Riders of self-balancing boards want to leave smooth pavement for gravel, grass and low kerbs. Our customer, who builds such boards, needs a hoverboard hub motor wheel: a wheel with its motor inside, held from one side by the deck. The rider balances on its torque, which reverses many times a minute, so play in the drive would be felt. Riders carry no pump and ride in rain and grit.

This is a cheap product, and cost decides between equals. We are a motor and wheel maker. Our tyre presses open in four segments at most, and our winders lay one wire at a time.

The deck's clamp takes an axle 16 mm round and 13.5 mm over one flat, which faces up. The clamp's mouth is 80 mm from the tyre's middle plane. It grips 40 mm deep, and its flat jaw is relieved over the first 3 mm. The controller has three M5 phase studs and a six-way socket for 5 V, ground and three position signals, 120 electrical degrees apart.

| Item | Target or limit |
|---|---|
| Volume | 50,000 a year |
| Tyre | 200 mm diameter, 90 mm wide; cannot go flat |
| Load on the wheel | 1,000 N; three times that in knocks, with no lasting bend |
| Torque, continuous | 5 N m up to 475 rpm (18 km/h) |
| Torque, 10 s | 15 N m |
| Speed, unloaded | 560 rpm at 36 V |
| Rated input | 300 W |
| Rotary play in the drive | None |
| Turning parts, deck side | Within 55 mm of the tyre's middle plane |
| Outer side | Nothing beyond the tyre |
| Mass | 4.5 kg at most |
| Protection | IP54 |

# The design

## What the rider and the clamp ask

At a radius of 100 mm, 15 N m gives 150 N at the ground, or 15% of the wheel's load. Rated output is 5 N m × 49.7 rad/s = 250 W, so 300 W of input leaves 50 W for all losses.

The clamp holds one side only. The load acts 80 mm from its mouth, but the flat jaw, which takes the upward push, starts 3 mm further in. There the axle sees 1,000 N × 83 mm = 83 N m, and 249 N m in a knock. I measure depths from the tyre's middle plane, positive toward the outer face.

## Three choices that set the layout

| Choice | Option | Result |
|---|---|---|
| Drive | 5:1 gears, motor of 1 N m at 2,375 rpm | Small motor, but 0.3° of backlash is 0.5 mm at the tyre on every reversal. Out |
| | Direct drive, rotor outside | No play and no gears. Chosen |
| Tyre | Air-filled | Can go flat. Out |
| | Solid rubber | Adds about 0.4 kg, which uses up nearly all the mass allowance, and rides harder. Out |
| | Rubber with ring chambers | Chosen |
| Bearings | Both on the deck side, centres at -36 and -56 | The nearer one carries 1,000 × 56 / 20 = 2,800 N, and the other passes the 55 mm limit. Out |
| | One each side of the stator | 742 N and 258 N. Chosen |

The axle and wound stator stand still. Housing, magnets, cover and tyre turn round them. The outer face is closed, so only the deck side needs a shaft seal.

## Getting 15 N m from a 102 mm stator

The stator is 102 mm across and 30 mm long. Peak torque asks for 15 / (2π × 0.0513² × 0.030) = 30 kPa of shear in the gap. A 15 mm stack would double the current and give about 2.5 times the copper heat.

It has 27 teeth facing 30 magnets. The magnets are flat blocks, 10.83 mm wide, standing edge to edge. Flat faces widen the 0.5 mm gap by only 0.28 mm at their edges, so curved magnets are not worth their price.

- **Turns:** 14 on each of nine teeth make 126 a phase. With an estimated 0.95 T in the gap and a winding factor of 0.945, the constant is 2 × 126 × 0.945 × 0.95 × 0.030 × 0.0513 = 0.35 V s a phase, or 0.60 between lines. Then 36 / 0.60 gives about 570 rpm unloaded.
- **Current:** I estimate 6.6 A rms a phase at 5 N m, and 21 A at 15 N m.
- **Heat:** one phase has about 10.5 m of 1.1 mm wire, or 0.19 ohm. Rated copper loss is 3 × 6.6² × 0.19 = 25 W cold. I estimate the winding at 115 °C; 10 s at peak adds about 35 K. Polyester insulation would stand those 150 °C only briefly, and a short there can brake the wheel and throw the rider. End plates, liners and wedges are therefore of aramid, which stands 180 °C but costs more.

Three Hall sensors sit in widened slot mouths, 40° apart. With 15 pole pairs that gives signals 120 electrical degrees apart. I expect their board near 100 °C at rated load, which is to be measured. A socket rated for 105 °C would have too little to spare there, and without the signals the rider loses balance. So the cable's five Hall cores are soldered to the board, which adds handwork.

## An axle that is also a cable duct

The cable must leave through the clamped end, so a bore of 8.5 mm takes the 6.5 mm sheath. At the flat, the worst section, the stress is 83,000 N mm × 6.95 mm / 1,963 mm⁴ = 294 MPa. A knock gives about 880 MPa, and a full knock on the tread's outer edge, 30 mm further out, gives 3,000 × 113 × 6.95 / 1,963 = 1,200 MPa. 42CrMo4 tempered to 40 HRC would bend there, as it yields at about 1,100 MPa. The axle is therefore of 34CrNiMo6, tempered to yield at 1,300 MPa or more, at about 45 HRC. It costs more. The flat ends in a 3 mm radius.

The cores leave by a window between the cover bearing and the stator's hub. A tie on the sheath bears on the window's end and takes the cable's pull. Nothing in the cable twists.

## Bearings and seals

A 6202 sits in the face and a 6003 in the cover. The outer rings turn under the load, so they are pressed; the inner rings slide on. Warmed by 60 K, the aluminium seats outgrow the rings by 0.023 mm, more than the 0.020 mm press, so the seats must be tighter or the rings bonded. The cover bearing locates the wheel both ways, between shoulders and circlips. A wave washer takes up end play at the face bearing. At 742 N and a rating of about 7.6 kN, the 6202 should last some 1,000 million turns. But a full knock on the tread's outer edge puts 3,000 × 66 / 48.5 = 4,080 N on it, over its static rating of about 3,750 N, so a larger one must be chosen, such as a 6302 (about 5,400 N), with room made for it in the housing and stator carrier.

A 17 × 30 × 7 seal with a dust lip runs on the axle. Silicone closes the cover joint and the cable window, and a grommet closes the axle's mouth.

## Pieces for 50,000 a year

| Piece | Material | Process | What it asks of the shape |
|---|---|---|---|
| Tyre | Natural rubber | Moulded in four segments on a collapsing core | Shallow tread, chambers open to the drum |
| Housing | A380 | Die cast, seats turned, powder coated | 3 mm walls, spokes hollow from behind |
| Cover, stator carrier | A380 | Die cast, seats turned | Draft, ribs and arms instead of mass |
| Flux ring | S235 | Turned from tube, knurled | Plain rings and one lip |
| Axle | 34CrNiMo6 | Turned, milled, hardened, ground | Round steps, one flat, one window |
| 60 laminations | M400-50A | Stamped, interlocked in the die | Nine pegs a sheet, holes in the end one |
| End plates, liners, wedges | Aramid paper, pressed to board for the plates | Die cut; liners creased and folded | Flat blanks |
| 27 coils | Copper | One wire a phase, wound on the teeth | Single layer, 2 mm slot mouths |
| Hall board | FR4 | Etched and placed | One curved strip |
| Board pad | Silicone | Die cut | One curved strip |

Magnets, bearings, seal, circlips, screws, sensors and connectors are bought.

## Keeping the tyre and the magnets in place

The tyre is stretched 2.5 mm on the drum's radius and squeezed 1.5 mm a side between lip and cover. Eighteen ribs along the drum key it, and every third rib is also a screw boss.

The flux ring is pressed 0.09 mm tight. If the rotor warms by 60 K, aluminium outgrows steel by 11 × 10⁻⁶ × 114 × 60 = 0.075 mm. The press alone cannot be trusted then, so a knurl carries the torque.

## Assembly and service

1. Bond the core to its carrier, insulate, wind and varnish it, then press it on the axle.
2. Fit the pad and the finished Hall board. Thread the cable, crimp its phase cores to the winding, solder its Hall cores to the board and pot the window.
3. Press bearing and flux ring into the housing, glue in the magnets, and push the soaped tyre on from the open side.
4. Put on the wave washer, then guide the rotor over the stator against the magnets' pull.
5. Fit the cover with its bearing, then screws, circlip, seal, grommet and terminals.

A new tyre means taking off the cover. That costs a shaft seal, and the Hall plug must come off the cable, since it does not pass the bearing. It is a workshop job.

## Check against the brief

| Target | Verdict |
|---|---|
| 50,000 a year | Not shown: castings, tyre and sheets come from dies and moulds, but cycle times and the number of tools are to be worked out |
| Tyre 200 × 90, cannot go flat | Met as moulded, and it needs no air pressure. Its size when stretched on the drum is to be tested |
| 1,000 N, and 3,000 N in knocks | Met at the axle's flat by calculation with the load on the tyre's middle: 294 and about 880 MPa against 1,300. Not shown for a full knock on the tread's outer edge: 1,200 MPa leaves only 8% to spare, so that is to be tested as well as the axle's fatigue strength. Missed there by the face bearing, which must change. Tyre, castings and bearings to be tested |
| 5 N m to 475 rpm | To be tested: the motor takes 0.60 × 49.7 = 30 V and its hot wire about 4 V of the 36, so little is spare. Temperature also to be tested |
| 15 N m for 10 s | To be tested, with the heat; I expect it only up to about 160 rpm |
| 560 rpm unloaded | To be tested: about 570 by calculation, which leaves little for friction and iron loss |
| 300 W input | To be tested |
| No rotary play | Met cold: no gears, and the core is bonded. Hot, the flux ring and the stator carrier may each hang on a knurl alone, which is to be tested under reversing torque |
| Deck side within 55 mm | Met: 50 mm |
| Outer side | Met as moulded: face at 44 mm, tyre at 45. To be tested with the tyre stretched and squeezed on the drum |
| 4.5 kg | Met by estimate: about 4.0 kg |
| IP54 | To be tested |
| Clamp, studs and socket | Clamp and studs met: 16 mm round, 13.5 mm over the flat, 42 mm past the mouth; three M5 terminals. The plug has six ways, but the buyer must name the socket's make and pin order |
| Low cost | Not costed |

Weak spots, which stay open:

- The axle's wall between flat and bore is only 1.25 mm, so the clamp must not press on a point there. I must ask the buyer for the jaw's shape and work out the wall under its push in a knock.
- The winding has no temperature sensor. The controller must limit current and time, which the buyer has yet to confirm.
- On an aged, warm tyre at top speed, I expect only 0.9 mm of the stretch to remain. Its hold on the drum is to be worked out and tested in that state.

design.py (build123d, millimetres) builds the pieces and their assembly, and ends with product, the parts list, where each made piece names the folder of its shop programs. Its other words: bodies: what moves as one, the first standing still; joins: how the copies of a body hold; joints: a tree, each at 0 in the pose drawn; flexible: thin and springy; cables: drawn only; order: each copy with the way it comes from, and how far; show: about six seconds of the product at work; stands: false if it is held, hung or bolted down; mounted: what a wall, door or bench holds; part_of: the larger machine; in_place: wound, tied or threaded where it sits; yearly: how many are made in a year; spec: the ratings, loads, sizes and flows of such a product; drives: what moves each axis; tolerances: datums, sizes and fits that matter, by piece. Part 1 of 2:

FILE: design.py
"""Hoverboard hub motor wheel with a 200 x 90 airless tyre: a 27-slot, 30-pole outrunner on a fixed stub axle."""

import math
from copy import deepcopy

from build123d import *


# The pieces are drawn about the wheel's axis Z: z = 0 is the tyre's middle plane, +Z the spoked face, +Y up.

# Tyre
TYRE_R = 100
TYRE_HALF = 45
CROWN_R = 135
SHOULDER_R = 16
CROWN_ARC = math.asin((TYRE_HALF - SHOULDER_R) / (CROWN_R - SHOULDER_R))
TREAD_DEPTH = 2.2
SIDEWALL_Z = 43.6
SIDEWALL_RIBS = (77.6, 79.8)  # radii of the two fine ribs
SIDE_SEAM_R = 85.5  # the mould's seams: on the sidewall, and across the shoulder blocks
SHOULDER_SEAM_R = 94.5
SEAM_H = 0.2
RECESS_GAP = 0.7  # between the tyre and the rim of housing or cover
TYRE_STRETCH = 2.5  # on the drum's radius: 0.9 of it is left when the tyre is aged, 30 K warm and at top speed
TYRE_SQUEEZE = 1.5  # by the lip, and as much by the cover
TYRE_LEAD_IN = (1.5, 2.5)  # across and along, on the side that goes on first
RIB_GRIP = 0.3  # a side: the grooves for the drum's ribs stay tight when the tyre is stretched
CHAMBERS, CHAMBER_PITCH = 3, 22.5  # they run round the tyre and open onto the drum
CHAMBER_W, CHAMBER_R, CHAMBER_DRAFT = 13, 83, 1.5
PITCHES = 16
TREAD_ANGLE = 55  # of the first shoulder block's point
BLOCK_DRAFT = 15  # of the walls across the tread, which leave a mould of four segments aslant
RING_DRAFT = (3, 11)  # of the walls that run round the tyre: a block's inner one, and its outer one
SIPE_W, SIPE_DEPTH, SIPE_DRAFT = 1.2, 1.2, 15  # shallow for the same mould
TIE_BAR_W, TIE_BAR_H = 7, 1  # in the grooves between the wedges
# One half pitch of the tread, as (degrees round the tyre, mm along the section from its middle).
TREAD_WEDGE = [(2.3, -8.5), (7, -8.5), (12.8, 11.7), (11.7, 16.8), (-2.4, 16.8), (-3.5, 11.7)]  # across the middle
TREAD_BLOCKS = [
    [(14.4, 10.8), (17.4, 10.8), (20.2, 21.3), (18.5, 30.5), (9.2, 30.5)],  # long inner block
    [(0.8, 19.6), (6.5, 19.6), (8.3, 26.5), (7.1, 30.5), (-1.8, 30.5)],  # short inner block
    [(8.3, 33.8), (17.5, 33.8), (16, 38.5), (13, 44.8), (5.5, 43.3), (7.3, 38.5)],  # plain shoulder block
    [(-2.5, 33.8), (6.2, 33.8), (4.9, 38.5), (2.7, 43.2), (-0.5, 40.5), (-4.5, 39.8)],  # pointed shoulder block
]
TREAD_POINT = [(-4.9, 41), (-0.8, 41.7), (2.1, 44.3), (0.3, 53), (-0.3, 53), (-3.5, 49), (-7.4, 46)]  # on the sidewall
TREAD_NOTCH = [(3.8, 8), (5.3, 8), (8.2, 20), (2.5, 20)]  # in the wedge's wide end
TREAD_DIMPLES = [
    [(-2.9, 43.4), (-0.6, 44), (-1.6, 47.2), (-3.9, 46.4)],
    [(0.2, 36.2), (1.6, 36.2), (1.1, 38.4), (-0.3, 38.4)],
    [(11, 36.2), (12.6, 36.2), (11.2, 41), (9.6, 41)],
]
TREAD_SIPES = [((3, 1.4), (1.1, 8.6)), ((6.7, 1.4), (9.7, 10.7)), ((-0.9, 13.4), (1.3, 13.4)), ((16.5, 17.5), (14.4, 27.5)), ((4.3, 23), (3.4, 27.5))]

# Housing: the face
RIM_R = 68.2
FACE_Z = 44
LIP_Z = 40.5  # back of the lip
DISH_Z = 23
DISH_WALL = [(57.2, DISH_Z), (60.3, 35), (61.4, 35.4), (62, 39.7), (64.3, FACE_Z)]  # (radius, z)
BOSS_SIDE = [(13.6, DISH_Z), (13.2, 27), (6.4, 33)]
SPOKES = 6
SPOKE_ANGLE = 60
# A spoke's roof at hub, knee and rim: x, then (y, z) of foot, eave, ridge, eave and foot.
SPOKE_ROWS = [
    (8, (-11.3, DISH_Z), (-9, 26), (-3.7, 27), (1.8, 25.3), (2.7, DISH_Z)),
    (23, (-18, DISH_Z), (-15, 29.5), (-8.6, 31.3), (-0.6, 25.5), (0.4, DISH_Z)),
    (63, (-10.8, DISH_Z), (-4.5, 36), (8.9, 38.3), (14.8, 32), (18.8, DISH_Z)),
]
KNEE_BLEND = 4  # to each side of the knee

# Housing: drum and inside
WALL = 3
FLOOR_Z = DISH_Z - WALL
DRUM_END_Z = -40
DRUM_SIDE = [(60.4, DRUM_END_Z), (61.2, 22), (64.3, 34), (65, LIP_Z)]
DRUM_RIBS = 18  # they key the tyre; every third is a screw boss
DRUM_RIB_R = 2.6
DRUM_BOSS_R = 4
RIB_DRAFT = 0.7
CORE_DRAFT = 1.5
REGISTER_D = 115
BEAD = 1  # chamfer at the register, which takes the sealant
RING_SEAT_D = 114
RING_STOP_R = 55.7
BEARING_BOSS_R = 21
SEAT_FLOOR_R = 15  # the seat's floor bears on the outer ring only
GUSSET_ANGLE = 15  # from a spoke
GUSSET_H = 6
ROOT_R = 0.8  # at the roots of cast ribs and arms
LEAD_IN = 0.5

# Cover and its screws
COVER_Z = -FACE_Z
COVER_BOSS_Z = -50
COVER_BOSS_R = (18.5, 26)  # top and foot
SPIGOT_D = REGISTER_D - 0.04
SPIGOT_H = 4
COVER_RIBS = 6
SCREWS = 6
SCREW_CIRCLE_R = 61.5
SCREW_ANGLE = SPOKE_ANGLE - 30  # between two spokes
SCREW_D, SCREW_L, SCREW_HEAD_D = 4, 12, 9  # ISO 10642 M4 x 12
SCREW_PITCH, SCREW_CLEAR_D = 0.7, 4.5
TAP_DRILL_D, TAP_DEPTH, DRILL_DEPTH = 3.3, 10, 13

# Bearings and seal
FACE_BEARING = (15, 35, 11, 21.4, 5.6)  # 6202-2RS: bore, outside, width, inner ring, ball
COVER_BEARING = (17, 35, 10, 22.8, 4.8)  # 6003-2RS
BEARING_SEAT_D = 34.98  # the middle of 35 N6: the outer rings turn under the load
JOURNAL_PLAY = 0.012  # the middle of g6: the inner rings slide on
FACE_BEARING_Z = 7  # lower faces
COVER_BEARING_Z = -41
COLLAR_Z = COVER_BEARING_Z + COVER_BEARING[2]
SEAL_D, SEAL_W = 30, 7  # DIN 3760 AS 17 x 30 x 7
SEAL_STOP_Z = COVER_BOSS_Z + 7.3
SEAL_LEAD_IN = (0.35, 1)  # across and along
SEAL_STOP_D = 27
WASHER_ID, WASHER_OD, WASHER_T, WASHER_H = 15.2, 22, 0.25, 0.9  # wave washer, at its working height
CIRCLIP_GROOVE_D, CIRCLIP_GROOVE_W, CIRCLIP_T = 16.2, 1.1, 1  # DIN 471 17 x 1
BORE_CLIP_GROOVE_D, BORE_CLIP_GROOVE_W, BORE_CLIP_T, BORE_CLIP_EDGE = 37, 1.6, 1.5, 3  # DIN 472 35 x 1.5
CLIP_PLAY = 0.05  # each ring of the cover bearing lies between a shoulder and a circlip, with 0.01 to 0.27 to spare
CIRCLIP_WALL_Z = COVER_BEARING_Z - CIRCLIP_T - CLIP_PLAY  # the groove walls that the circlips bear on
BORE_CLIP_WALL_Z = COLLAR_Z + BORE_CLIP_T + CLIP_PLAY
COVER_MOUTH_Z = BORE_CLIP_WALL_Z + BORE_CLIP_EDGE

# Axle
AXLE_END_Z = -122
AXLE_STEP_Z = -77
CLAMP_D, CLAMP_FLAT = 16, 13.5  # the hoverboard clamp's standard: 16 round, 13.5 over the flat
FLAT_Z = -80
FLAT_ROOT_R = 3
AXLE_TIP_Z = 18.5
COVER_JOURNAL_D, FACE_JOURNAL_D = COVER_BEARING[0] - JOURNAL_PLAY, FACE_BEARING[0] - JOURNAL_PLAY
COLLAR_D = 22
HUB_BORE_D = 20
HUB_SEAT_D = HUB_BORE_D + 0.02  # the plain end centres the carrier, the knurl carries the torque
HUB_KNURL_Z = (-9, 0)
CABLE_BORE_D, CABLE_BORE_DEPTH = 8.5, 100
WINDOW_Z, WINDOW_L, WINDOW_W, WINDOW_FLOOR = -20.5, 17, 9, -3.5  # where the cores leave the bore
WINDOW_FLOOR_R = 0.5

# Stator
TEETH = 27
TOOTH_PITCH = 360 / TEETH
STATOR_D = 102
STATOR_BORE_D = 55
SHEET_T = 0.5
SHEETS = 60
NOTCHED_SHEETS = 6
PLAIN_SHEETS = SHEETS - NOTCHED_SHEETS - 1
STACK_Z = -19  # cable side
STACK_H = SHEETS * SHEET_T  # the die counts the sheets to this height, within one sheet
INTERLOCKS, INTERLOCK_R = 9, 30.2  # at the root of every third tooth, each sheet's peg is pressed into the next one's pit
INTERLOCK_D, INTERLOCK_H, INTERLOCK_GRIP = 2, 0.25, 0.02
TOOTH_W = 4.5
SLOT_FLOOR_R = 31.7
TIP_UNDER = 49.4  # along a tooth, to the underside of its tip
SLOT_MOUTH = 2
SLOT_CORNER_R = 0.5
TAB_W, TAB_H = 4, 1.2  # keys the core to the carrier
PLATE_T = 1
PLATE_R, PLATE_BORE_D = 50, 57.4
LINER_T = 0.25
WEDGE_T, WEDGE_W = 0.5, 6.8  # shuts the slot and covers the undersides of both tips
WIRE_D, ENAMEL = 1.1, 0.03  # one copper wire, and its class 180 enamel a side
TURNS = 14
TURN_PITCH = 1.17
COIL_START = 32.4  # along a tooth, to the first turn
COIL_R = TOOTH_W / 2 + LINER_T + ENAMEL + WIRE_D / 2
COIL_LEG = STACK_H + 2 * PLATE_T
COIL_TOP_Z = STACK_Z - PLATE_T - COIL_R - WIRE_D / 2

# Stator carrier
HUB_D = 33
HUB_Z = (-10, 5)
CARRIER_D = STATOR_BORE_D - 0.06  # glue line
CARRIER_IN_R = 24
CARRIER_END_Z = STACK_Z - 2  # the seat outruns the highest stack
CARRIER_FLANGE_D, CARRIER_FLANGE_H = 57.2, 4
KEYWAY_W, KEYWAY_FLOOR_R = TAB_W + 0.1, STATOR_BORE_D / 2 - TAB_H - 0.2  # milled parallel, right through
CARRIER_ARMS = 3
ARM_W, ARM_H, ARM_Z = 10, 5, -3
CARRIER_DRAFT = 2

# Rotor
MAGNETS = 30  # north and south face the stator in turn
AIR_GAP = 0.5
MAGNET_T = 2.5
MAGNET_W = round((STATOR_D + 2 * AIR_GAP) * math.tan(math.pi / MAGNETS), 2)  # a whole pole pitch: edge to edge, they space each other
RING_ID = 108.5
RING_LIP_D, RING_LIP_H = 106, 1.5  # the magnets stop on it
RING_H = STACK_H + RING_LIP_H
RING_OD = RING_SEAT_D + 0.09  # press fit
RING_KNURL_Z = (1, 12)  # on the end that goes in last; it holds when the drum is hot

# Hall sensors and their board
HALL_ANGLES = (-3 * TOOTH_PITCH, 0, 3 * TOOTH_PITCH)  # from the top: 120 electrical degrees apart
HALL_W, HALL_T, HALL_H = 4.1, 1.5, 3  # TO-92S
HALL_R = 50.1
HALL_LEAD_PITCH, HALL_LEAD = 1.27, 0.4
HALL_NOTCH_W = HALL_W + 0.3
BOARD_R = (35, 52.5)
BOARD_SPAN = 98
BOARD_T = 1.6
PAD_R = 48.6
PAD_T = 2
PAD_Z = COIL_TOP_Z - PAD_T
BOARD_Z = PAD_Z - BOARD_T
LEAD_HOLE_D = 0.75
CORE_PAD_R, CORE_PITCH = 37.6, 1.5  # the Hall cores end here, soldered flat onto the board
TIE_ANGLES = (-1.5 * TOOTH_PITCH, 1.5 * TOOTH_PITCH)
TIE_R, TIE_W, TIE_T, TIE_HOLE_D = 43.5, 2.5, 1, 3.2
TIE_HEAD = (5, 4.7, 3.6)  # along the strap, across it, and high
TIE_HALF = COIL_R + WIRE_D / 2 + TIE_T / 2

# Cable
CABLE_D = 6.5
PHASE_D = 2.2
SIGNAL_D = 1.2
SHEATH_END_Z = -23  # in the axle's window
SHEATH_TIE_Z = -25.85  # the tie's head bears on the window's end and takes the cable's pull
SHEATH_SQUEEZE = 0.1  # a side, by the tie and by the grommet
PHASE_CORES = ((-1.9, -0.9), (0, -2.1), (1.9, -0.9))  # in the sheath
SIGNAL_CORES = [(SIGNAL_D * k, 2.2 - 0.25 * k**2) for k in range(-2, 3)]
CORE_BEND_Y = 6  # in the window all cores bend about one line
CORE_SLOPE = ((20.5, -18.7), (30.8, BOARD_Z - 1))  # (y, z): the Hall cores cross the carrier's end, 4.8 clear of the cover's boss
BEDDING_AT, BEDDING_R, BEDDING_SPAN = (25.6, CARRIER_END_Z - 1.6), 2.6, 26  # the bead that holds them there
GROMMET_L, GROMMET_LIP = 12, 0.5  # in the axle's mouth
SLEEVE_D, SLEEVE_L, SLEEVE_R = 4.4, 16, 25.5
SLEEVE_ANGLES = (172, 240, 8, 302)  # three phase joints and the star point
LANE_R = SLOT_FLOOR_R - 1.3  # the winding's wire runs round the yoke from group to group
SLEEVE_WAYS = (1, 1, -1)  # 1 where the phase runs through its sleeve counter-clockwise
BUNDLE_D, BIGHT_R = 14.2, 25
TERMINAL_D, TERMINAL_HOLE, TERMINAL_T, TERMINAL_L = 10, 5.3, 0.8, 16
SHRINK_D, SHRINK_L = 4.6, 14
CUFF_D, CUFF_L = 7.3, 12  # heat-shrink over the sheath's outer end
PLUG_W, PLUG_H, PLUG_L = 17, 11, 30
PLUG_PITCH = 4

BOTTOM = (Align.CENTER, Align.CENTER, Align.MIN)
TOP = (Align.CENTER, Align.CENTER, Align.MAX)


def tan(degrees):
    return math.tan(math.radians(degrees))


def polar(radius, degrees, z=0):
    return Vector(radius, 0, z).rotate(Axis.Z, degrees)


def section(points, rounds=()):
    """A half section through (radius, z) points, to revolve about Z; rounds lists (point, radius) of rounded corners."""
    with BuildSketch() as sketch:
        with BuildLine():
            Polyline(*points, close=True)
        make_face()
        for corner, radius in rounds:
            fillet(sketch.vertices().sort_by_distance((*corner, 0))[0], radius)
    return Plane.XZ * sketch.sketch


# Tyre


def on_tread(degrees, run):
    """The point and the outward direction on the tread, run mm along the section from its middle."""
    on_crown = min(run / CROWN_R, CROWN_ARC)
    lean = on_crown + max(run - CROWN_ARC * CROWN_R, 0) / SHOULDER_R
    outward = Vector(math.cos(lean), 0, math.sin(lean))
    centre = Vector(TYRE_R - CROWN_R, 0, 0) + Vector(math.cos(on_crown), 0, math.sin(on_crown)) * (CROWN_R - SHOULDER_R)
    return (centre + outward * SHOULDER_R).rotate(Axis.Z, degrees), outward.rotate(Axis.Z, degrees)


def tread_prism(outline, depth, draft):
    """A drafted prism on an outline in the tread, from depth below it to clear above; it widens downward if draft is positive."""
    points, normals = zip(*(on_tread(*corner) for corner in outline))
    plane = Plane(sum(points, Vector()) / len(points), z_dir=sum(normals, Vector()))
    flat = [Vector(p.X, p.Y) for p in map(plane.to_local_coords, points)]
    sides = [(b - a).normalized().cross(Vector(0, 0, 1)) for a, b in zip(flat, flat[1:] + flat[:1])]
    leans = [tan(RING_DRAFT[b[0] < a[0]] if a[1] == b[1] and draft > 0 else draft) for a, b in zip(outline, outline[1:] + outline[:1])]
    mitres = [
        (a * (s - t * a.dot(b)) + b * (t - s * a.dot(b))) / (1 - a.dot(b) ** 2)
        for a, b, s, t in zip(sides[-1:] + sides, sides, leans[-1:] + leans, leans)
    ]
    low, high = ([plane.from_local_coords(p - m * h + Vector(0, 0, h)) for p, m in zip(flat, mitres)] for h in (-depth, 1.8))
    walls = [(low[k - 1], low[k], high[k], high[k - 1]) for k in range(len(flat))]
    return Solid(Shell([Face(Wire.make_polygon(corners)) for corners in (low[::-1], *walls, high)]))


def sipe_outline(start, end):
    per_degree = math.radians(TYRE_R)
    a, b = (Vector(degrees * per_degree, run) for degrees, run in (start, end))
    side = (b - a).normalized().cross(Vector(0, 0, SIPE_W / 2))
    return [(p.X / per_degree, p.Y) for p in (a + side, b + side, b - side, a - side)]


def tyre_section(sunk, half, shoulder):
    """The tyre's section from the rim outward, its crown sunk below the tread and its sides at +- half."""
    edge = TYRE_R - CROWN_R + math.sqrt((CROWN_R - sunk) ** 2 - half**2)
    with BuildSketch() as sketch:
        with BuildLine():
            Polyline((edge, half), (RING_STOP_R, half), (RING_STOP_R, -half), (edge, -half))
            ThreePointArc((edge, -half), (TYRE_R - sunk, 0), (edge, half))
        make_face()
        fillet(sketch.vertices().group_by(Axis.X)[-1], shoulder)
    return Plane.XZ * sketch.sketch


def drum_ribs(inward=0, thinner=0, past=0):
    """The round ribs and screw bosses along the drum, thickening toward the lip; further in, thinner and longer, the tyre's grooves for them."""
    length = LIP_Z - DRUM_END_Z + 2 * past
    ribs = []
    for k in range(DRUM_RIBS):
        boss = k % (DRUM_RIBS // SCREWS) == 0
        radius, circle = (DRUM_BOSS_R, SCREW_CIRCLE_R) if boss else (DRUM_RIB_R, DRUM_SIDE[0][0] - 0.4)
        angle = SCREW_ANGLE + 360 * k / DRUM_RIBS
        foot = Plane(polar(circle - inward, angle, DRUM_END_Z - past), x_dir=polar(-1, angle))
        ribs.append(Solid.make_cone(radius - thinner, radius - thinner + length * tan(RIB_DRAFT), length, foot))
    return ribs


def seam(radius, sunk, half):
    """The section of a mould seam at that radius, on the shoulder of a tyre_section."""
    shoulder = SHOULDER_R - (TYRE_HALF - half)
    centre_z = half - shoulder
    centre = Vector(TYRE_R - CROWN_R + math.sqrt((CROWN_R - sunk - shoulder) ** 2 - centre_z**2), centre_z)
    outward = Vector(1, 0).rotate(Axis.Z, math.degrees(math.acos((radius - centre.X) / shoulder)))
    along = outward.rotate(Axis.Z, 90)
    corners = [centre + outward * (shoulder + up * SEAM_H) + along * side * SEAM_H for side, up in ((-2, -1), (-0.7, 1), (0.7, 1), (2, -1))]
    return section([(p.X, p.Y) for p in corners])


def half_pitch():
    """The six blocks of half a tread pitch."""
    with BuildPart() as skin:
        for face in (tyre_section(0, TYRE_HALF, SHOULDER_R), seam(SHOULDER_SEAM_R, 0, TYRE_HALF), seam(SIDE_SEAM_R, 0, TYRE_HALF)):
            revolve(face.rotate(Axis.Z, -45), Axis.Z, 90)
    with BuildPart() as blocks:
        add(tread_prism(TREAD_WEDGE, TREAD_DEPTH + 1.5, BLOCK_DRAFT))
        add(tread_prism(TREAD_NOTCH, TREAD_DEPTH + 0.6, -BLOCK_DRAFT), mode=Mode.SUBTRACT)
        add([tread_prism(outline, TREAD_DEPTH + 1.5, BLOCK_DRAFT) for outline in (*TREAD_BLOCKS, TREAD_POINT)])
        add(skin.part, mode=Mode.INTERSECT)
        add([tread_prism(outline, SIPE_DEPTH, -SIPE_DRAFT) for outline in TREAD_DIMPLES + [sipe_outline(*s) for s in TREAD_SIPES]], mode=Mode.SUBTRACT)
    return blocks.part


def chamber_section(z):
    """One round-topped chamber, which widens toward the drum."""
    half, top = CHAMBER_W / 2, CHAMBER_R - CHAMBER_W / 2
    foot = RING_STOP_R - TYRE_STRETCH
    mouth = half + (top - foot) * tan(CHAMBER_DRAFT)
    with BuildSketch() as sketch:
        with BuildLine():
            Polyline((top, z + half), (foot, z + mouth), (foot, z - mouth), (top, z - half))
            ThreePointArc((top, z - half), (CHAMBER_R, z), (top, z + half))
        make_face()
    return Plane.XZ * sketch.sketch


def tyre_seat():
    """The section of the room inside the free tyre: the drum less the stretch, and the recesses for lip and cover less the squeeze."""
    recess, back, front = RIM_R + RECESS_GAP, DRUM_END_Z - TYRE_SQUEEZE, LIP_Z + TYRE_SQUEEZE
    drum = [(r - TYRE_STRETCH, z) for (r, _), z in zip(DRUM_SIDE, (back, DRUM_SIDE[1][1], DRUM_SIDE[2][1], front - TYRE_LEAD_IN[1]))]
    drum.append((drum[-1][0] + TYRE_LEAD_IN[0], front))
    return section([(0, -TYRE_HALF), (recess + 0.2, -TYRE_HALF), (recess, back), *drum, (recess, front), (recess + 0.2, TYRE_HALF), (0, TYRE_HALF)])


def make_tyre():
    front = half_pitch()
    back = front.mirror(Plane.XY).rotate(Axis.Z, 180 / PITCHES)
    side_seam, bar_r = seam(SIDE_SEAM_R, TREAD_DEPTH, SIDEWALL_Z), TYRE_R - TREAD_DEPTH + TIE_BAR_H
    with BuildPart() as tyre:
        revolve(tyre_section(TREAD_DEPTH, SIDEWALL_Z, SHOULDER_R - (TYRE_HALF - SIDEWALL_Z)), Axis.Z)
        for radius in SIDEWALL_RIBS:
            for side in (1, -1):
                revolve(section([(radius + dr, side * (SIDEWALL_Z + dz)) for dr, dz in ((-0.6, -0.2), (0.6, -0.2), (0.2, 0.35), (-0.2, 0.35))]), Axis.Z)
        for face in (side_seam, side_seam.mirror(Plane.XY)):
            revolve(face, Axis.Z)
        revolve(section([(bar_r - down, side * (TIE_BAR_W / 2 + down * tan(BLOCK_DRAFT))) for down, side in ((2, -1), (0, -1), (0, 1), (2, 1))]), Axis.Z)
        revolve(tyre_seat(), Axis.Z, mode=Mode.SUBTRACT)
        for k in range(CHAMBERS):
            revolve(chamber_section((k - (CHAMBERS - 1) / 2) * CHAMBER_PITCH), Axis.Z, mode=Mode.SUBTRACT)
        add(drum_ribs(TYRE_STRETCH, RIB_GRIP, TYRE_SQUEEZE), mode=Mode.SUBTRACT)
        add([deepcopy(half).rotate(Axis.Z, TREAD_ANGLE + 360 * k / PITCHES) for k in range(PITCHES) for half in (front, back)])
    return tyre.part


# Housing and cover


def spoke_body(wall=0):
    """One spoke, lofted through its roof sections with a rounded knee; with a wall, the hollow under it."""
    hub, knee, rim = SPOKE_ROWS
    wires = []
    for k in range(23):
        x = hub[0] + (rim[0] - hub[0]) * k / 22
        past = x - knee[0]
        outward = max(past, 0) if abs(past) > KNEE_BLEND else (past + KNEE_BLEND) ** 2 / (4 * KNEE_BLEND)
        roof = [Vector(x, *b) + (Vector(0, *b) - Vector(0, *a)) * (past - outward) / (knee[0] - hub[0]) + (Vector(0, *c) - Vector(0, *b)) * outward / (rim[0] - knee[0]) for a, b, c in zip(hub[1:], knee[1:], rim[1:])]
        roof = [p + Vector(0, dy * wall, dz * wall) for p, (dy, dz) in zip(roof, ((0.8, -1), (0.7, -0.9), (-0.2, -1.1), (-0.8, -0.7), (-0.9, -1)))]
        for foot, eave in ((0, 1), (-1, -2)):  # the flanks run on into the floor
            roof[foot] += (roof[foot] - roof[eave]) * 0.5 / (roof[eave].Z - roof[foot].Z)
        wires.append(Wire.make_polygon(roof))
    return Solid.make_loft(wires)


def screw_places(z):
    return [polar(SCREW_CIRCLE_R, SCREW_ANGLE + 360 * k / SCREWS, z) for k in range(SCREWS)]


def make_housing():
    stop_z = STACK_Z + RING_H
    register, seat, bearing = REGISTER_D / 2, RING_SEAT_D / 2, BEARING_SEAT_D / 2
    bearing_top = FACE_BEARING_Z + FACE_BEARING[2]
    floor_corner = (RING_STOP_R - (FLOOR_Z - stop_z) * tan(2 * CORE_DRAFT), FLOOR_Z)
    boss_root = (BEARING_BOSS_R + (FLOOR_Z - FACE_BEARING_Z) * tan(CORE_DRAFT), FLOOR_Z)
    boss_top = BOSS_SIDE[-1][1]
    outside = [(0, boss_top), *BOSS_SIDE[::-1], *DISH_WALL, (RIM_R - LEAD_IN, FACE_Z), (RIM_R, FACE_Z - LEAD_IN), (RIM_R, LIP_Z), *DRUM_SIDE[::-1]]
    inside = [
        (register + BEAD, DRUM_END_Z), (register, DRUM_END_Z + BEAD), (register, STACK_Z - 2),
        (seat, STACK_Z), (seat, stop_z), (RING_STOP_R, stop_z), floor_corner, boss_root,
        (BEARING_BOSS_R, FACE_BEARING_Z), (bearing + LEAD_IN, FACE_BEARING_Z), (bearing, FACE_BEARING_Z + LEAD_IN), (bearing, bearing_top),
        (SEAT_FLOOR_R, bearing_top), (SEAT_FLOOR_R - 0.3, FLOOR_Z + 0.5), (10.7, FLOOR_Z + 1), (10.2, 25.7), (5.2, boss_top - WALL), (0, boss_top - WALL),
    ]
    rounds = [(BOSS_SIDE[1], 1), (DISH_WALL[0], 1), (DISH_WALL[-1], 1), (DRUM_SIDE[1], 6), (floor_corner, 1.5), (boss_root, 1.5)]
    with BuildPart() as spoke:
        add(spoke_body())
        revolve(section([(11.5, DISH_Z - 1), (DISH_WALL[0][0] + 1, DISH_Z - 1), (DISH_WALL[3][0] + 1.5, LIP_Z), (11.5, LIP_Z)]).rotate(Axis.Z, 180), Axis.Z, mode=Mode.INTERSECT)
    with BuildPart() as hollow:  # cores the spoke from behind
        add(spoke_body(WALL))
        revolve(section([(23.5, FLOOR_Z - 1), (54.4, FLOOR_Z - 1), (53.5, LIP_Z), (26, LIP_Z)]).rotate(Axis.Z, 180), Axis.Z, mode=Mode.INTERSECT)
    with BuildPart() as gusset:
        with BuildSketch(Plane.YZ.offset(BEARING_BOSS_R - 1)):
            Polygon((-1.5, FLOOR_Z + 0.5), (-1.1, FLOOR_Z - GUSSET_H), (1.1, FLOOR_Z - GUSSET_H), (1.5, FLOOR_Z + 0.5), align=None)
        with BuildSketch(Plane.YZ.offset(BEARING_BOSS_R + 9)):
            Polygon((-1.5, FLOOR_Z + 0.5), (-1.45, FLOOR_Z + 0.2), (1.45, FLOOR_Z + 0.2), (1.5, FLOOR_Z + 0.5), align=None)
        loft(ruled=True)
    with BuildPart() as ribs:
        add(drum_ribs())
        revolve(section([(0, DRUM_END_Z), *[(r - 1, z) for r, z in DRUM_SIDE], (0, LIP_Z)]), Axis.Z, mode=Mode.SUBTRACT)
    with BuildPart() as housing:
        revolve(section(outside + inside, rounds), Axis.Z)
        add(ribs.part)
        with PolarLocations(0, SPOKES, SPOKE_ANGLE):
            add(spoke.part)
            add(hollow.part, mode=Mode.SUBTRACT)
        with PolarLocations(0, SPOKES, SPOKE_ANGLE + GUSSET_ANGLE):
            add(gusset.part)
        with Locations(*screw_places(DRUM_END_Z)):
            Cylinder(SCREW_D / 2, TAP_DEPTH, align=BOTTOM, mode=Mode.SUBTRACT)
            Cylinder(TAP_DRILL_D / 2, DRILL_DEPTH, align=BOTTOM, mode=Mode.SUBTRACT)
    return housing.part


def make_cover():
    spigot, bearing, seal, stop = SPIGOT_D / 2, BEARING_SEAT_D / 2, SEAL_D / 2, SEAL_STOP_D / 2
    plate, spigot_top, mouth = COVER_Z + WALL, DRUM_END_Z + SPIGOT_H, COVER_MOUTH_Z
    boss_root, spigot_root = (BEARING_BOSS_R + (mouth - plate) * tan(CORE_DRAFT), plate), (spigot - WALL - 0.4, plate)
    with BuildPart() as cover:
        revolve(section([
            (seal + SEAL_LEAD_IN[0], COVER_BOSS_Z), (COVER_BOSS_R[0], COVER_BOSS_Z), (COVER_BOSS_R[1], COVER_Z), (RIM_R - LEAD_IN, COVER_Z), (RIM_R, COVER_Z + LEAD_IN), (RIM_R, DRUM_END_Z),
            (spigot, DRUM_END_Z), (spigot, spigot_top - LEAD_IN), (spigot - LEAD_IN, spigot_top), (spigot - WALL, spigot_top), spigot_root, boss_root,
            (BEARING_BOSS_R, mouth), (bearing + LEAD_IN, mouth), (bearing, mouth - LEAD_IN), (bearing, COVER_BEARING_Z), (stop, COVER_BEARING_Z),
            (stop, SEAL_STOP_Z), (seal, SEAL_STOP_Z), (seal, COVER_BOSS_Z + SEAL_LEAD_IN[1]),
        ], [(boss_root, 1.5), (spigot_root, 1)]), Axis.Z)
        with BuildSketch(Plane.XY.offset(BORE_CLIP_WALL_Z)):
            Circle(BORE_CLIP_GROOVE_D / 2)
        extrude(amount=-BORE_CLIP_GROOVE_W, mode=Mode.SUBTRACT)
        for k in range(COVER_RIBS):
            for x, top in ((BEARING_BOSS_R - 1, plate + 7), (32, plate + 2.5), (spigot - WALL + 1, plate + 2.5)):
                half = 1.4 - (top - plate) * tan(4)
                with BuildSketch(Plane.YZ.rotated((0, 0, 360 * k / COVER_RIBS)).offset(x)):
                    Polygon((-1.4, plate - 0.5), (1.4, plate - 0.5), (half, top), (-half, top), align=None)
            loft(ruled=True)
        fillet(cover.edges().filter_by(GeomType.LINE).filter_by_position(Axis.Z, plate - 0.01, plate + 0.01).filter_by(lambda edge: edge.length > 20), ROOT_R)
        with Locations(*[Pos(place) * Rot(180, 0, 0) for place in screw_places(COVER_Z)]):
            CounterSinkHole(SCREW_CLEAR_D / 2, SCREW_HEAD_D / 2, 6, 90)
    return cover.part


def make_flux_ring():
    outside, bore, lip = RING_OD / 2, RING_ID / 2, RING_LIP_D / 2
    with BuildPart() as ring:
        revolve(section([
            (outside - LEAD_IN, 0), (outside, LEAD_IN), (outside, RING_H - LEAD_IN), (outside - LEAD_IN, RING_H),
            (lip, RING_H), (lip, STACK_H), (bore, STACK_H), (bore, LEAD_IN), (bore + LEAD_IN, 0),
        ]), Axis.Z)
    return ring.part


def make_magnet():
    with BuildPart() as magnet:
        with BuildSketch():
            RectangleRounded(MAGNET_T, MAGNET_W, 0.2)
        extrude(amount=STACK_H)
    return magnet.part


# Axle and stator


def axle_outline():
    """The axle's turned outline, (radius, z) from the cable end to the tip."""
    clamp, journal, collar, seat, tip = CLAMP_D / 2, COVER_JOURNAL_D / 2, COLLAR_D / 2, HUB_SEAT_D / 2, FACE_JOURNAL_D / 2
    shoulder_z = FACE_BEARING_Z - WASHER_H
    return [
        (clamp - 1, AXLE_END_Z), (clamp, AXLE_END_Z + 1), (clamp, AXLE_STEP_Z - 1.5), (journal, AXLE_STEP_Z), (journal, COLLAR_Z),
        (collar - 0.3, COLLAR_Z), (collar, COLLAR_Z + 0.3), (collar, HUB_Z[0]), (seat, HUB_Z[0]), (seat, shoulder_z - 1), (seat - 0.3, shoulder_z),
        (tip, shoulder_z), (tip, AXLE_TIP_Z - 1), (tip - 0.6, AXLE_TIP_Z),
    ]


def window():
    """The pocket in the axle's collar, open toward +Y."""
    with BuildPart() as pocket:
        with BuildSketch(Plane((0, WINDOW_FLOOR, WINDOW_Z), x_dir=(0, 0, 1), z_dir=(0, 1, 0))):
            SlotOverall(WINDOW_L, WINDOW_W)
        extrude(amount=COLLAR_D)
        fillet(pocket.faces().sort_by(Axis.Y)[0].edges(), WINDOW_FLOOR_R)
    return pocket.part


def make_axle():
    bore, bore_end = CABLE_BORE_D / 2, AXLE_END_Z + CABLE_BORE_DEPTH
    with BuildPart() as axle:
        revolve(section([*axle_outline(), (0, AXLE_TIP_Z), (0, bore_end + bore * tan(20)), (bore, bore_end), (bore, AXLE_END_Z + LEAD_IN), (bore + LEAD_IN, AXLE_END_Z)]), Axis.Z)
        with BuildSketch(Plane.XY.offset(CIRCLIP_WALL_Z)):
            Circle(COLLAR_D / 2)
            Circle(CIRCLIP_GROOVE_D / 2, mode=Mode.SUBTRACT)
        extrude(amount=CIRCLIP_GROOVE_W, mode=Mode.SUBTRACT)
        with BuildSketch(Plane.YZ):
            with Locations((CLAMP_FLAT - CLAMP_D / 2, FLAT_Z)):
                RectangleRounded(CLAMP_D, FLAT_Z - AXLE_END_Z + CLAMP_D, FLAT_ROOT_R, align=(Align.MIN, Align.MAX))
        extrude(amount=CLAMP_D, both=True, mode=Mode.SUBTRACT)
        add(window(), mode=Mode.SUBTRACT)
    return axle.part


def make_carrier():
    rim, flange, hub, bore = CARRIER_D / 2, CARRIER_FLANGE_D / 2, HUB_D / 2, HUB_BORE_D / 2
    stack_top = STACK_Z + STACK_H
    top, lean = stack_top + CARRIER_FLANGE_H, tan(CARRIER_DRAFT)
    with BuildPart() as carrier:
        revolve(section([
            (CARRIER_IN_R, ARM_Z), (CARRIER_IN_R + (ARM_Z - CARRIER_END_Z) * lean, CARRIER_END_Z), (rim - LEAD_IN, CARRIER_END_Z), (rim, CARRIER_END_Z + LEAD_IN),
            (rim, stack_top), (flange, stack_top), (flange, top), (CARRIER_IN_R + (top - ARM_Z) * lean, top),
        ]), Axis.Z)
        revolve(section([
            (hub, ARM_Z), (hub - (HUB_Z[1] - ARM_Z) * lean, HUB_Z[1]), (bore, HUB_Z[1]), (bore, HUB_Z[0] + LEAD_IN), (bore + LEAD_IN, HUB_Z[0]),
            (hub - (ARM_Z - HUB_Z[0]) * lean, HUB_Z[0]),
        ]), Axis.Z)
        for k in range(CARRIER_ARMS):
            with BuildSketch(Plane.YZ.rotated((0, 0, 360 * k / CARRIER_ARMS + 180)).offset(hub - WALL)):
                edge = ARM_W / 2 - 0.3
                Polygon(*[(y, ARM_Z + z) for y, z in ((ARM_W / 2, 0), (edge, ARM_H / 2), (-edge, ARM_H / 2), (-ARM_W / 2, 0), (-edge, -ARM_H / 2), (edge, -ARM_H / 2))], align=None)
        extrude(amount=CARRIER_IN_R + 1 - hub + WALL)
        fillet(carrier.edges(Select.NEW), ROOT_R)
        with BuildSketch(Plane.XY.offset(CARRIER_END_Z)):
            with Locations((-KEYWAY_FLOOR_R, 0)):
                Rectangle(WALL, KEYWAY_W, align=(Align.MAX, Align.CENTER))
        extrude(amount=top - CARRIER_END_Z, mode=Mode.SUBTRACT)
    return carrier.part


def slot_corners(mouth=SLOT_MOUTH):
    """A winding slot about +X, from one side of its mouth round to the other."""
    half = TOOTH_PITCH / 2
    floor = Vector(SLOT_FLOOR_R, SLOT_FLOOR_R * tan(half) - TOOTH_W / 2 / math.cos(math.radians(half)))
    under = Vector(TIP_UNDER, -TOOTH_W / 2).rotate(Axis.Z, half)
    throat = Vector(under.X + (under.Y - mouth / 2) * tan(half), mouth / 2)
    side = [(STATOR_D / 2 + 0.5, mouth / 2), (throat.X, throat.Y), (under.X, under.Y), (floor.X, floor.Y)]
    return side + [(x, -y) for x, y in side[::-1]]


def slot_sketch(mouth=SLOT_MOUTH):
    with BuildSketch() as slot:
        Polygon(*slot_corners(mouth), align=None)
        fillet(slot.vertices().group_by(Axis.X)[0], SLOT_CORNER_R)
    return slot.sketch


def interlock_places(z=0):
    return [polar(INTERLOCK_R, 90 + TOOTH_PITCH / 2 + 360 * k / INTERLOCKS, z) for k in range(INTERLOCKS)]


def lamination(notched=False, pierced=False):
    """A stator sheet with half-sheared pegs; the sheet that ends a pack has holes in their place."""
    slot, notch = slot_sketch(), slot_sketch(HALL_NOTCH_W)
    with BuildPart() as sheet:
        with BuildSketch():
            Circle(STATOR_D / 2)
            Circle(STATOR_BORE_D / 2, mode=Mode.SUBTRACT)
            with Locations((0, -STATOR_BORE_D / 2)):
                Rectangle(TAB_W, 2 * TAB_H)
            with PolarLocations(0, TEETH, 90):
                add(slot, mode=Mode.SUBTRACT)
            for angle in HALL_ANGLES if notched else ():
                add(notch, rotation=90 + angle, mode=Mode.SUBTRACT)
        extrude(amount=SHEET_T)
        with Locations(*interlock_places()):
            Cylinder(INTERLOCK_D / 2, SHEET_T if pierced else INTERLOCK_H, align=BOTTOM, mode=Mode.SUBTRACT)
        if not pierced:
            with Locations(*interlock_places(SHEET_T)):
                Cylinder((INTERLOCK_D + INTERLOCK_GRIP) / 2, INTERLOCK_H, align=BOTTOM)
    return sheet.part


def make_lamination():
    return lamination()


def make_notched_lamination():
    return lamination(notched=True)


def make_end_lamination():
    return lamination(pierced=True)


def end_plate_corners():
    """The star outline of an end plate: the teeth without their tips."""
    floor = Vector(*slot_corners()[3]).rotate(Axis.Z, -TOOTH_PITCH / 2)
    tooth = [(floor.X, -TOOTH_W / 2), (PLATE_R, -TOOTH_W / 2), (PLATE_R, TOOTH_W / 2), (floor.X, TOOTH_W / 2)]
    return [tuple(Vector(*p).rotate(Axis.Z, 90 + (k + 0.5) * TOOTH_PITCH))[:2] for k in range(TEETH) for p in tooth]


def make_end_plate():
    with BuildPart() as plate:
        with BuildSketch():
            Polygon(*end_plate_corners(), align=None)
            Circle(PLATE_BORE_D / 2, mode=Mode.SUBTRACT)
        extrude(amount=PLATE_T)
    return plate.part


def wedge_r():
    """To the wedge's inner face; its outer one lies under the tips."""
    return slot_corners()[2][0] - WEDGE_T


def liner_short():
    """The liner's legs end on the wedge, so far short of the tips."""
    return WEDGE_T / math.cos(math.radians(TOOTH_PITCH / 2)) + LINER_T * tan(TOOTH_PITCH / 2)


def make_slot_wedge():
    with BuildPart() as wedge:
        with BuildSketch():
            Rectangle(COIL_LEG, WEDGE_W, align=(Align.MIN, Align.CENTER))
        extrude(amount=WEDGE_T)
    return wedge.part


def make_slot_liner():
    under, floor = (Vector(*p) for p in slot_corners()[2:4])
    along = (under - floor).normalized()
    end = under - along * liner_short()
    inward = along.cross(Vector(0, 0, LINER_T))
    side = [end + inward, end, floor]
    inner_floor = floor + inward + along * LINER_T * tan(45 - TOOTH_PITCH / 4)
    corners = [(p.X, p.Y) for p in side] + [(p.X, -p.Y) for p in side[::-1]] + [(inner_floor.X, -inner_floor.Y), (inner_floor.X, inner_floor.Y)]
    with BuildPart() as liner:
        with BuildSketch() as sketch:
            Polygon(*corners, align=None)
            fillet(sketch.vertices().group_by(Axis.X)[1], SLOT_CORNER_R - LINER_T)
            fillet(sketch.vertices().group_by(Axis.X)[0], SLOT_CORNER_R)
        extrude(amount=COIL_LEG)
    return liner.part


def make_coil():
    """Wound along +X on a tooth, from its root to its tip; both ends stand at z = 0, the cable side."""
    legs = [Vector(COIL_START + k * TURN_PITCH / 2, COIL_R if k % 2 else -COIL_R) for k in range(2 * TURNS)]
    up = Vector(0, 0, COIL_LEG)
    with BuildPart() as coil:
        with BuildLine() as path:
            for k, leg in enumerate(legs):
                start, end, way = (leg + up, leg, -1) if k % 2 else (leg, leg + up, 1)
                Line(start, end)
                if k + 1 < len(legs):
                    TangentArc(end, legs[k + 1] + Vector(0, 0, end.Z), tangent=(0, 0, way))
        with BuildSketch(Plane(legs[0])):
            Circle(WIRE_D / 2)
        sweep(path=path.wire())
    return coil.part


# Hall board


def arc_strip(inner, outer, span):
    """A curved strip about +Y."""
    with BuildSketch() as strip:
        Circle(outer)
        Circle(inner, mode=Mode.SUBTRACT)
        Polygon((0, 0), polar(2 * outer, 90 - span / 2), polar(2 * outer, 90 + span / 2), align=None, mode=Mode.INTERSECT)
    return strip.sketch


def tie_holes():
    return [Vector(side * TIE_HALF, TIE_R).rotate(Axis.Z, angle) for angle in TIE_ANGLES for side in (-1, 1)]


def make_hall_board():
    strip = arc_strip(*BOARD_R, BOARD_SPAN)
    with BuildPart() as board:
        with BuildSketch():
            add(strip)
            with Locations(*tie_holes()):
                Circle(TIE_HOLE_D / 2, mode=Mode.SUBTRACT)
            with Locations(*[Vector(k * HALL_LEAD_PITCH, HALL_R).rotate(Axis.Z, angle) for angle in HALL_ANGLES for k in (-1, 0, 1)]):
                Circle(LEAD_HOLE_D / 2, mode=Mode.SUBTRACT)
        extrude(amount=BOARD_T)
    return board.part


def make_board_pad():
    strip = arc_strip(BOARD_R[0], PAD_R, BOARD_SPAN)
    with BuildPart() as pad:
        with BuildSketch():
            add(strip)
            with Locations(*tie_holes()):
                Circle(TIE_HOLE_D / 2, mode=Mode.SUBTRACT)
        extrude(amount=PAD_T)
    return pad.part


# Bought parts


def make_hall_sensor():
    with BuildPart() as sensor:
        with BuildSketch() as body:
            Rectangle(HALL_W, HALL_T)
            chamfer(body.vertices().group_by(Axis.Y)[-1], 0.5)
        extrude(amount=HALL_H)
        with GridLocations(HALL_LEAD_PITCH, 0, 3, 1):
            Box(HALL_LEAD, HALL_LEAD, STACK_Z - BOARD_Z + 0.8, align=TOP)
    return sensor.part


def make_board_tie():
    """Drawn tight round one coil, the pad and the board."""
    far = STACK_Z + STACK_H + PLATE_T
    inner = TIE_HALF - TIE_T / 2
    with BuildPart() as tie:
        with BuildSketch(Plane.XZ):
            for half, top, mode in ((inner + TIE_T, BOARD_Z - TIE_T, Mode.ADD), (inner, BOARD_Z, Mode.SUBTRACT)):
                with Locations((0, far)):
                    Circle(half, mode=mode)
                    Rectangle(2 * half, far - top, align=(Align.CENTER, Align.MAX), mode=mode)
        extrude(amount=TIE_W / 2, both=True)
        with Locations((0, 0, BOARD_Z)):
            Box(*TIE_HEAD, align=TOP)
    return tie.part


def tube(outside, bore, length):
    with BuildPart() as part:
        with BuildSketch():
            Circle(outside / 2)
            Circle(bore / 2, mode=Mode.SUBTRACT)
        extrude(amount=length)
    return part.part


def make_joint_sleeve():
    return tube(SLEEVE_D, PHASE_D + 0.6, SLEEVE_L)


def make_cable_cuff():
    return tube(CUFF_D, CABLE_D, CUFF_L)


def make_sheath_tie():
    """Drawn tight on the sheath about Z, its head toward +Y."""
    r = CABLE_D / 2 - SHEATH_SQUEEZE
    along, across, high = TIE_HEAD
    with BuildPart() as tie:
        with BuildSketch():
            Circle(r + TIE_T)
            Circle(r, mode=Mode.SUBTRACT)
        extrude(amount=TIE_W / 2, both=True)
        with Locations((0, r + high / 2 + SHEATH_SQUEEZE)):
            Box(along, high, across)
    return tie.part


def make_axle_grommet():
    """Squeezed between cable and bore; its lip fills the chamfer of the mouth at z = 0."""
    inner, bore = CABLE_D / 2 - SHEATH_SQUEEZE, CABLE_BORE_D / 2 + SHEATH_SQUEEZE
    lip = bore + LEAD_IN
    with BuildPart() as grommet:
        revolve(section([
            (inner + GROMMET_LIP, -GROMMET_LIP), (lip, -GROMMET_LIP), (lip, 0), (bore, LEAD_IN), (bore, GROMMET_L - 1), (bore - 0.4, GROMMET_L), (inner, GROMMET_L), (inner, 0),
        ]), Axis.Z)
    return grommet.part


def core_bend(x, y):
    """A core's way from the sheath's end, round its bend and out of the window."""
    radius = CORE_BEND_Y - y
    top = SHEATH_END_Z + radius
    with BuildLine() as way:
        TangentArc((x, y, SHEATH_END_Z), (x, CORE_BEND_Y, top), tangent=(0, 0, 1))
        Line((x, CORE_BEND_Y, top), (x, COLLAR_D / 2 + 1, top))
    return way.wire()


def make_cable_sealant():
    """It fills the axle's window flush, round the sheath's end, its tie and each core."""
    bends = [(core_bend(*core), d) for cores, d in ((PHASE_CORES, PHASE_D), (SIGNAL_CORES, SIGNAL_D)) for core in cores]
    with BuildPart() as potting:
        add(window())
        with Locations((0, 0, WINDOW_Z)):
            Cylinder(COLLAR_D / 2, 2 * WINDOW_L, mode=Mode.INTERSECT)
        with Locations((0, 0, SHEATH_END_Z)):
            Cylinder(CABLE_D / 2, WINDOW_L, align=TOP, mode=Mode.SUBTRACT)
        add(Pos(0, 0, SHEATH_TIE_Z) * make_sheath_tie(), mode=Mode.SUBTRACT)
        for way, d in bends:
            with BuildSketch(Plane(way @ 0)):
                Circle(d / 2)
            sweep(path=way, mode=Mode.SUBTRACT)
    return potting.part


def make_core_bedding():
    """A bead on the carrier's end, with the five Hall cores laid in it."""
    start, end = (Vector(0, *point) for point in CORE_SLOPE)
    with BuildPart() as bead:
        with BuildSketch(Plane.XZ.rotated((0, 0, 90 - BEDDING_SPAN / 2))):
            with Locations(BEDDING_AT):
                Circle(BEDDING_R)
        revolve(axis=Axis.Z, revolution_arc=BEDDING_SPAN)
        split(bisect_by=Plane.XY.offset(CARRIER_END_Z), keep=Keep.BOTTOM)
        with BuildSketch(Plane(start, x_dir=(1, 0, 0), z_dir=end - start)):
            with GridLocations(CORE_PITCH, 0, len(SIGNAL_CORES), 1):
                Circle(SIGNAL_D / 2)
        extrude(amount=(end - start).length, mode=Mode.SUBTRACT)
    return bead.part


def make_cover_sealant():
    register, spigot = REGISTER_D / 2, SPIGOT_D / 2
    with BuildPart() as bead:
        revolve(section([(spigot, 0), (register + BEAD, 0), (spigot, register + BEAD - spigot)]), Axis.Z)
    return bead.part


def bearing_inner(bore, outside, width, ring, ball):
    with BuildPart() as part:
        add(tube(ring, bore, width))
        chamfer(part.edges().filter_by(GeomType.CIRCLE).group_by(SortBy.RADIUS)[0], 0.3)
        with Locations((0, 0, width / 2)):
            Torus((bore + outside) / 4, ball / 2 + 0.02, mode=Mode.SUBTRACT)  # raceway
    return part.part


def bearing_outer(bore, outside, width, ring, ball):
    """The outer ring with the row of balls and both rubber seals, which lie below its faces."""
    r, shield, lip = outside / 2, outside / 2 - 2.6, ring / 2 + 0.1
    with BuildPart() as part:
        revolve(section([(shield, 0), (r - 0.3, 0), (r, 0.3), (r, width - 0.3), (r - 0.3, width), (shield, width), (shield, width - 0.4), (lip, width - 0.4), (lip, 0.4), (shield, 0.4)]), Axis.Z)
        with Locations((0, 0, width / 2)):
            Torus((bore + outside) / 4, ball / 2)
    return part.part


def make_face_bearing_inner():
    return bearing_inner(*FACE_BEARING)


def make_face_bearing_outer():
    return bearing_outer(*FACE_BEARING)


def make_cover_bearing_inner():
    return bearing_inner(*COVER_BEARING)


def make_cover_bearing_outer():
    return bearing_outer(*COVER_BEARING)

def make_shaft_seal():
    r, room = COVER_BEARING[0] / 2, (SEAL_D - COVER_BEARING[0]) / 2
    ring = [(0.93, 0), (1, 0.1), (1, 0.9), (0.93, 1), (0.76, 1), (0.72, 0.95), (0.72, 0.28)]
    lip = [(0.3, 0.28), (0.25, 0.42), (0.3, 0.56), (0.3, 0.76), (0.36, 0.8), (0.36, 0.88), (0.3, 0.95), (0.23, 0.95), (0, 0.72), (0.205, 0.28), (0.22, 0)]
    dust_lip = [(0.25, 0.02), (0.25, 0.2), (0, 0.1), (0, 0.04)]
    with BuildPart() as seal:
        revolve(section([(r + a * room, b * SEAL_W) for a, b in ring] + [(r + a * SEAL_W, b * SEAL_W) for a, b in lip]), Axis.Z)
        revolve(section([(r + a * SEAL_W, b * SEAL_W) for a, b in dust_lip]), Axis.Z)
        with Locations((0, 0, 0.66 * SEAL_W)):
            Torus(r + 0.34 * SEAL_W, 0.07 * SEAL_W)  # garter spring
    return seal.part


def make_wave_washer():
    wave = (WASHER_H - WASHER_T) / 2
    rims = [Edge.make_spline([polar(d / 2, a, wave + wave * math.cos(math.radians(3 * a))) for a in range(0, 360, 10)], periodic=True) for d in (WASHER_ID, WASHER_OD)]
    with BuildPart() as washer:
        extrude(Face.make_surface_from_curves(*rims), amount=WASHER_T, dir=(0, 0, 1))
    return washer.part


def make_circlip():
    inner, lug, back, gap, lug_w, eye = CIRCLIP_GROOVE_D / 2, 3.8, 2.3, 3.3, 3.4, 1.7
    across = (gap + lug_w) / 2
    down = math.sqrt((inner + lug - eye) ** 2 - across**2)
    with BuildPart() as ring:
        with BuildSketch():
            with Locations((0, 0.2 * back)):
                Circle(inner + 0.8 * back)
            with Locations((-across, -0.6 * inner), (across, -0.6 * inner)):
                Rectangle(lug_w, inner + lug, align=(Align.CENTER, Align.MAX))
            Circle(inner + lug, mode=Mode.INTERSECT)
            Circle(inner, mode=Mode.SUBTRACT)
            Rectangle(gap, inner + 2 * lug, align=(Align.CENTER, Align.MAX), mode=Mode.SUBTRACT)
            with Locations((-across, -down), (across, -down)):
                Circle(eye / 2, mode=Mode.SUBTRACT)
        extrude(amount=CIRCLIP_T)
    return ring.part


def make_bore_circlip():
    outer, lug, back, gap, eye = BORE_CLIP_GROOVE_D / 2, 5.4, 3.4, 6.8, 2.5
    reach, across = outer - lug + eye, gap / 2 + eye
    turn = math.asin(across / reach)
    with BuildPart() as ring:
        with BuildSketch() as flat:
            Circle(outer + back)
            with Locations((0, -0.2 * back)):
                Circle(outer - 0.8 * back, mode=Mode.SUBTRACT)
            with Locations(Rot(0, 0, math.degrees(turn)) * Pos(-gap / 4, -outer)):
                Rectangle(2 * eye + gap / 2, 2 * lug)
            mirror(about=Plane.YZ)
            Circle(outer, mode=Mode.INTERSECT)
            Rectangle(gap, 2 * outer, align=(Align.CENTER, Align.MAX), mode=Mode.SUBTRACT)
            fillet(flat.vertices(), 0.2 * back)
            with Locations(*[(side * across, -reach * math.cos(turn)) for side in (-1, 1)]):
                Circle(eye / 2, mode=Mode.SUBTRACT)
        extrude(amount=BORE_CLIP_T)
    return ring.part


def make_cover_screw():
    r, head = SCREW_D / 2, SCREW_HEAD_D / 2 - 0.02
    with BuildPart() as screw:
        revolve(section([(0, 0), (head, 0), (r, r - head), (r, 0.4 - SCREW_L), (r - 0.4, -SCREW_L), (0, -SCREW_L)]), Axis.Z)
        with BuildSketch():
            RegularPolygon(2.5 / 2, 6, major_radius=False)
        extrude(amount=-1.8, mode=Mode.SUBTRACT)
    return screw.part


def make_ring_terminal():
    """The wire comes in along +X at the origin."""
    with BuildPart() as terminal:
        with BuildSketch(Plane.YZ):
            Circle(PHASE_D / 2 + 0.6)
            Circle(PHASE_D / 2, mode=Mode.SUBTRACT)
        extrude(amount=7)
        with BuildSketch(Plane.XY.offset(-PHASE_D / 2 - 0.5)):
            with Locations((TERMINAL_L, 0)):
                Circle(TERMINAL_D / 2)
                Rectangle(TERMINAL_L - 6, PHASE_D, align=(Align.MAX, Align.CENTER))
                Circle(TERMINAL_HOLE / 2, mode=Mode.SUBTRACT)
        extrude(amount=TERMINAL_T)
    return terminal.part


def make_terminal_sleeve():
    bore = PHASE_D / 2 + 0.6
    with BuildPart() as sleeve:
        with BuildSketch():
            Polygon((7 - SHRINK_L, PHASE_D / 2), (-2, PHASE_D / 2), (0, bore), (7, bore), (7, SHRINK_D / 2), (-0.3, SHRINK_D / 2), (-2.3, bore), (7 - SHRINK_L, bore), align=None)
        revolve(axis=Axis.X)
    return sleeve.part


def plug_ways():
    """The six ways of the plug, as (y, z)."""
    return [(column * PLUG_PITCH, PLUG_H / 2 + row * PLUG_PITCH / 2) for row in (-1, 1) for column in (-1, 0, 1)]


def make_hall_plug():
    """The wires come in along +X at x = 0; the shroud has a keyway and a latch."""
    back = 0.45 * PLUG_L
    with BuildPart() as plug:
        with BuildSketch(Plane.YZ):
            with Locations((0, PLUG_H / 2)):
                RectangleRounded(PLUG_W - 3, PLUG_H - 2, 1)
        extrude(amount=back)
        with BuildSketch(Plane.YZ.offset(back)):
            with Locations((0, PLUG_H / 2)):
                RectangleRounded(PLUG_W, PLUG_H, 1.5)
        extrude(amount=PLUG_L - back)
        with BuildSketch(Plane.YZ.offset(PLUG_L)):
            with Locations((0, PLUG_H / 2)):
                Rectangle(PLUG_W - 2.6, PLUG_H - 2.6)
            with Locations((PLUG_PITCH, PLUG_H / 2 - 1)):
                Rectangle(2, PLUG_H - 3.2)
        extrude(amount=-12, mode=Mode.SUBTRACT)
        with Locations(*[(0, y, z) for y, z in plug_ways()]):
            Box(16, 3, 2.6, mode=Mode.SUBTRACT)
        with Locations(*[(PLUG_L - 12, y, z) for y, z in plug_ways()[:5]]):
            Box(14, 2.8, 0.6)  # blades
        with BuildSketch(Plane.XZ):  # latch
            Polygon(*[(PLUG_L + x, PLUG_H + z) for x, z in ((-14, -0.5), (-11, -0.5), (-11, 1), (4, 1), (4, -0.3), (8, 1.4), (8, 2.2), (-14, 2.2))], align=None)
        extrude(amount=1.8, both=True)
    return plug.part


def make_coil_tie():
    """Round three strands of the coiled cable, which run along X; its tail is left long."""
    r = BUNDLE_D / 2
    with BuildPart() as tie:
        with BuildSketch(Plane.YZ):
            Circle(r + TIE_T)
            Circle(r, mode=Mode.SUBTRACT)
        extrude(amount=TIE_W / 2, both=True)
        with Locations((0, r + 2, 0)):
            Box(4.7, 3.6, 5)
        with BuildSketch(Plane.XY.offset(-TIE_W / 2)):
            with Locations((-32, r + 3)):
                Circle(32 + TIE_T / 2)
                Circle(32 - TIE_T / 2, mode=Mode.SUBTRACT)
                Rectangle(55, 40, align=(Align.MIN, Align.MIN), mode=Mode.INTERSECT)
        extrude(amount=TIE_W)
    return tie.part


# Places

WHEEL = Pos(0, 0, TYRE_R) * Rot(90, 0, 0)  # the wheel stands on its tread as it does on the board, its face toward -Y
HANK = Pos(5, 165, BUNDLE_D / 2 + TIE_T)
LEADS = Pos(64, 127, 0) * Rot(0, 0, -40)  # the sheath's end, with the leads along +X
TERMINALS = [LEADS * Pos(x, y, SHRINK_D / 2) * Rot(0, 0, turn) for x, y, turn in ((50, -4, -5), (47, -16, -20), (40, -27, -38))]
PLUG = LEADS * Pos(42, 13, 0) * Rot(0, 0, 15)


def at(z=0, turn=0):
    return WHEEL * Pos(0, 0, z) * Rot(0, 0, turn)


def tooth_angle(k):
    return 90 + (k + 0.5) * TOOTH_PITCH


def sleeve_place(angle):
    """A joint sleeve lies on the carrier's rim, its Z running counter-clockwise."""
    return Rot(0, 0, angle) * Pos(SLEEVE_R, -SLEEVE_L / 2, CARRIER_END_Z - SLEEVE_D / 2) * Rot(-90, 0, 0)


def placed(place, *point):
    return (place * Pos(*point)).position


def rounded(vector):
    return [round(v, 2) for v in vector]


# Wiring

PHASE_COLOURS = ("yellow", "green", "blue")
SIGNAL_COLOURS = ("red", "yellow", "green", "blue", "black")
PHASE_GROUPS = ((4, 7, 1), (5, 8, 2), (6, 0, 3))  # the groups of three teeth that each phase runs through, AaABbBCcC


def cable(d, finish, points, ends=None, place=WHEEL):
    """A smooth cable on the fixed body through the points; ends are its directions at both ends."""
    path = place * Edge.make_spline([Vector(p) for p in points], tangents=ends and [Vector(e) for e in ends], scale=False)
    steps = max(round(path.length / (2.5 * d)), 2)
    return {"d": d, "finish": finish, "through": [["stator", rounded(path @ (k / steps)), rounded(path % (k / steps))] for k in range(steps + 1)]}


def lane(radius, start, end, z):
    steps = max(round(abs(end - start) / 20), 1)
    return [polar(radius, start + (end - start) * k / steps, z) for k in range(steps + 1)]


def coil_end(tooth, tip):
    end = Vector(COIL_START + (TURNS - 0.5) * TURN_PITCH, COIL_R) if tip else Vector(COIL_START, -COIL_R)
    return end.rotate(Axis.Z, tooth_angle(tooth)) + Vector(0, 0, STACK_Z - PLATE_T - WIRE_D / 2)
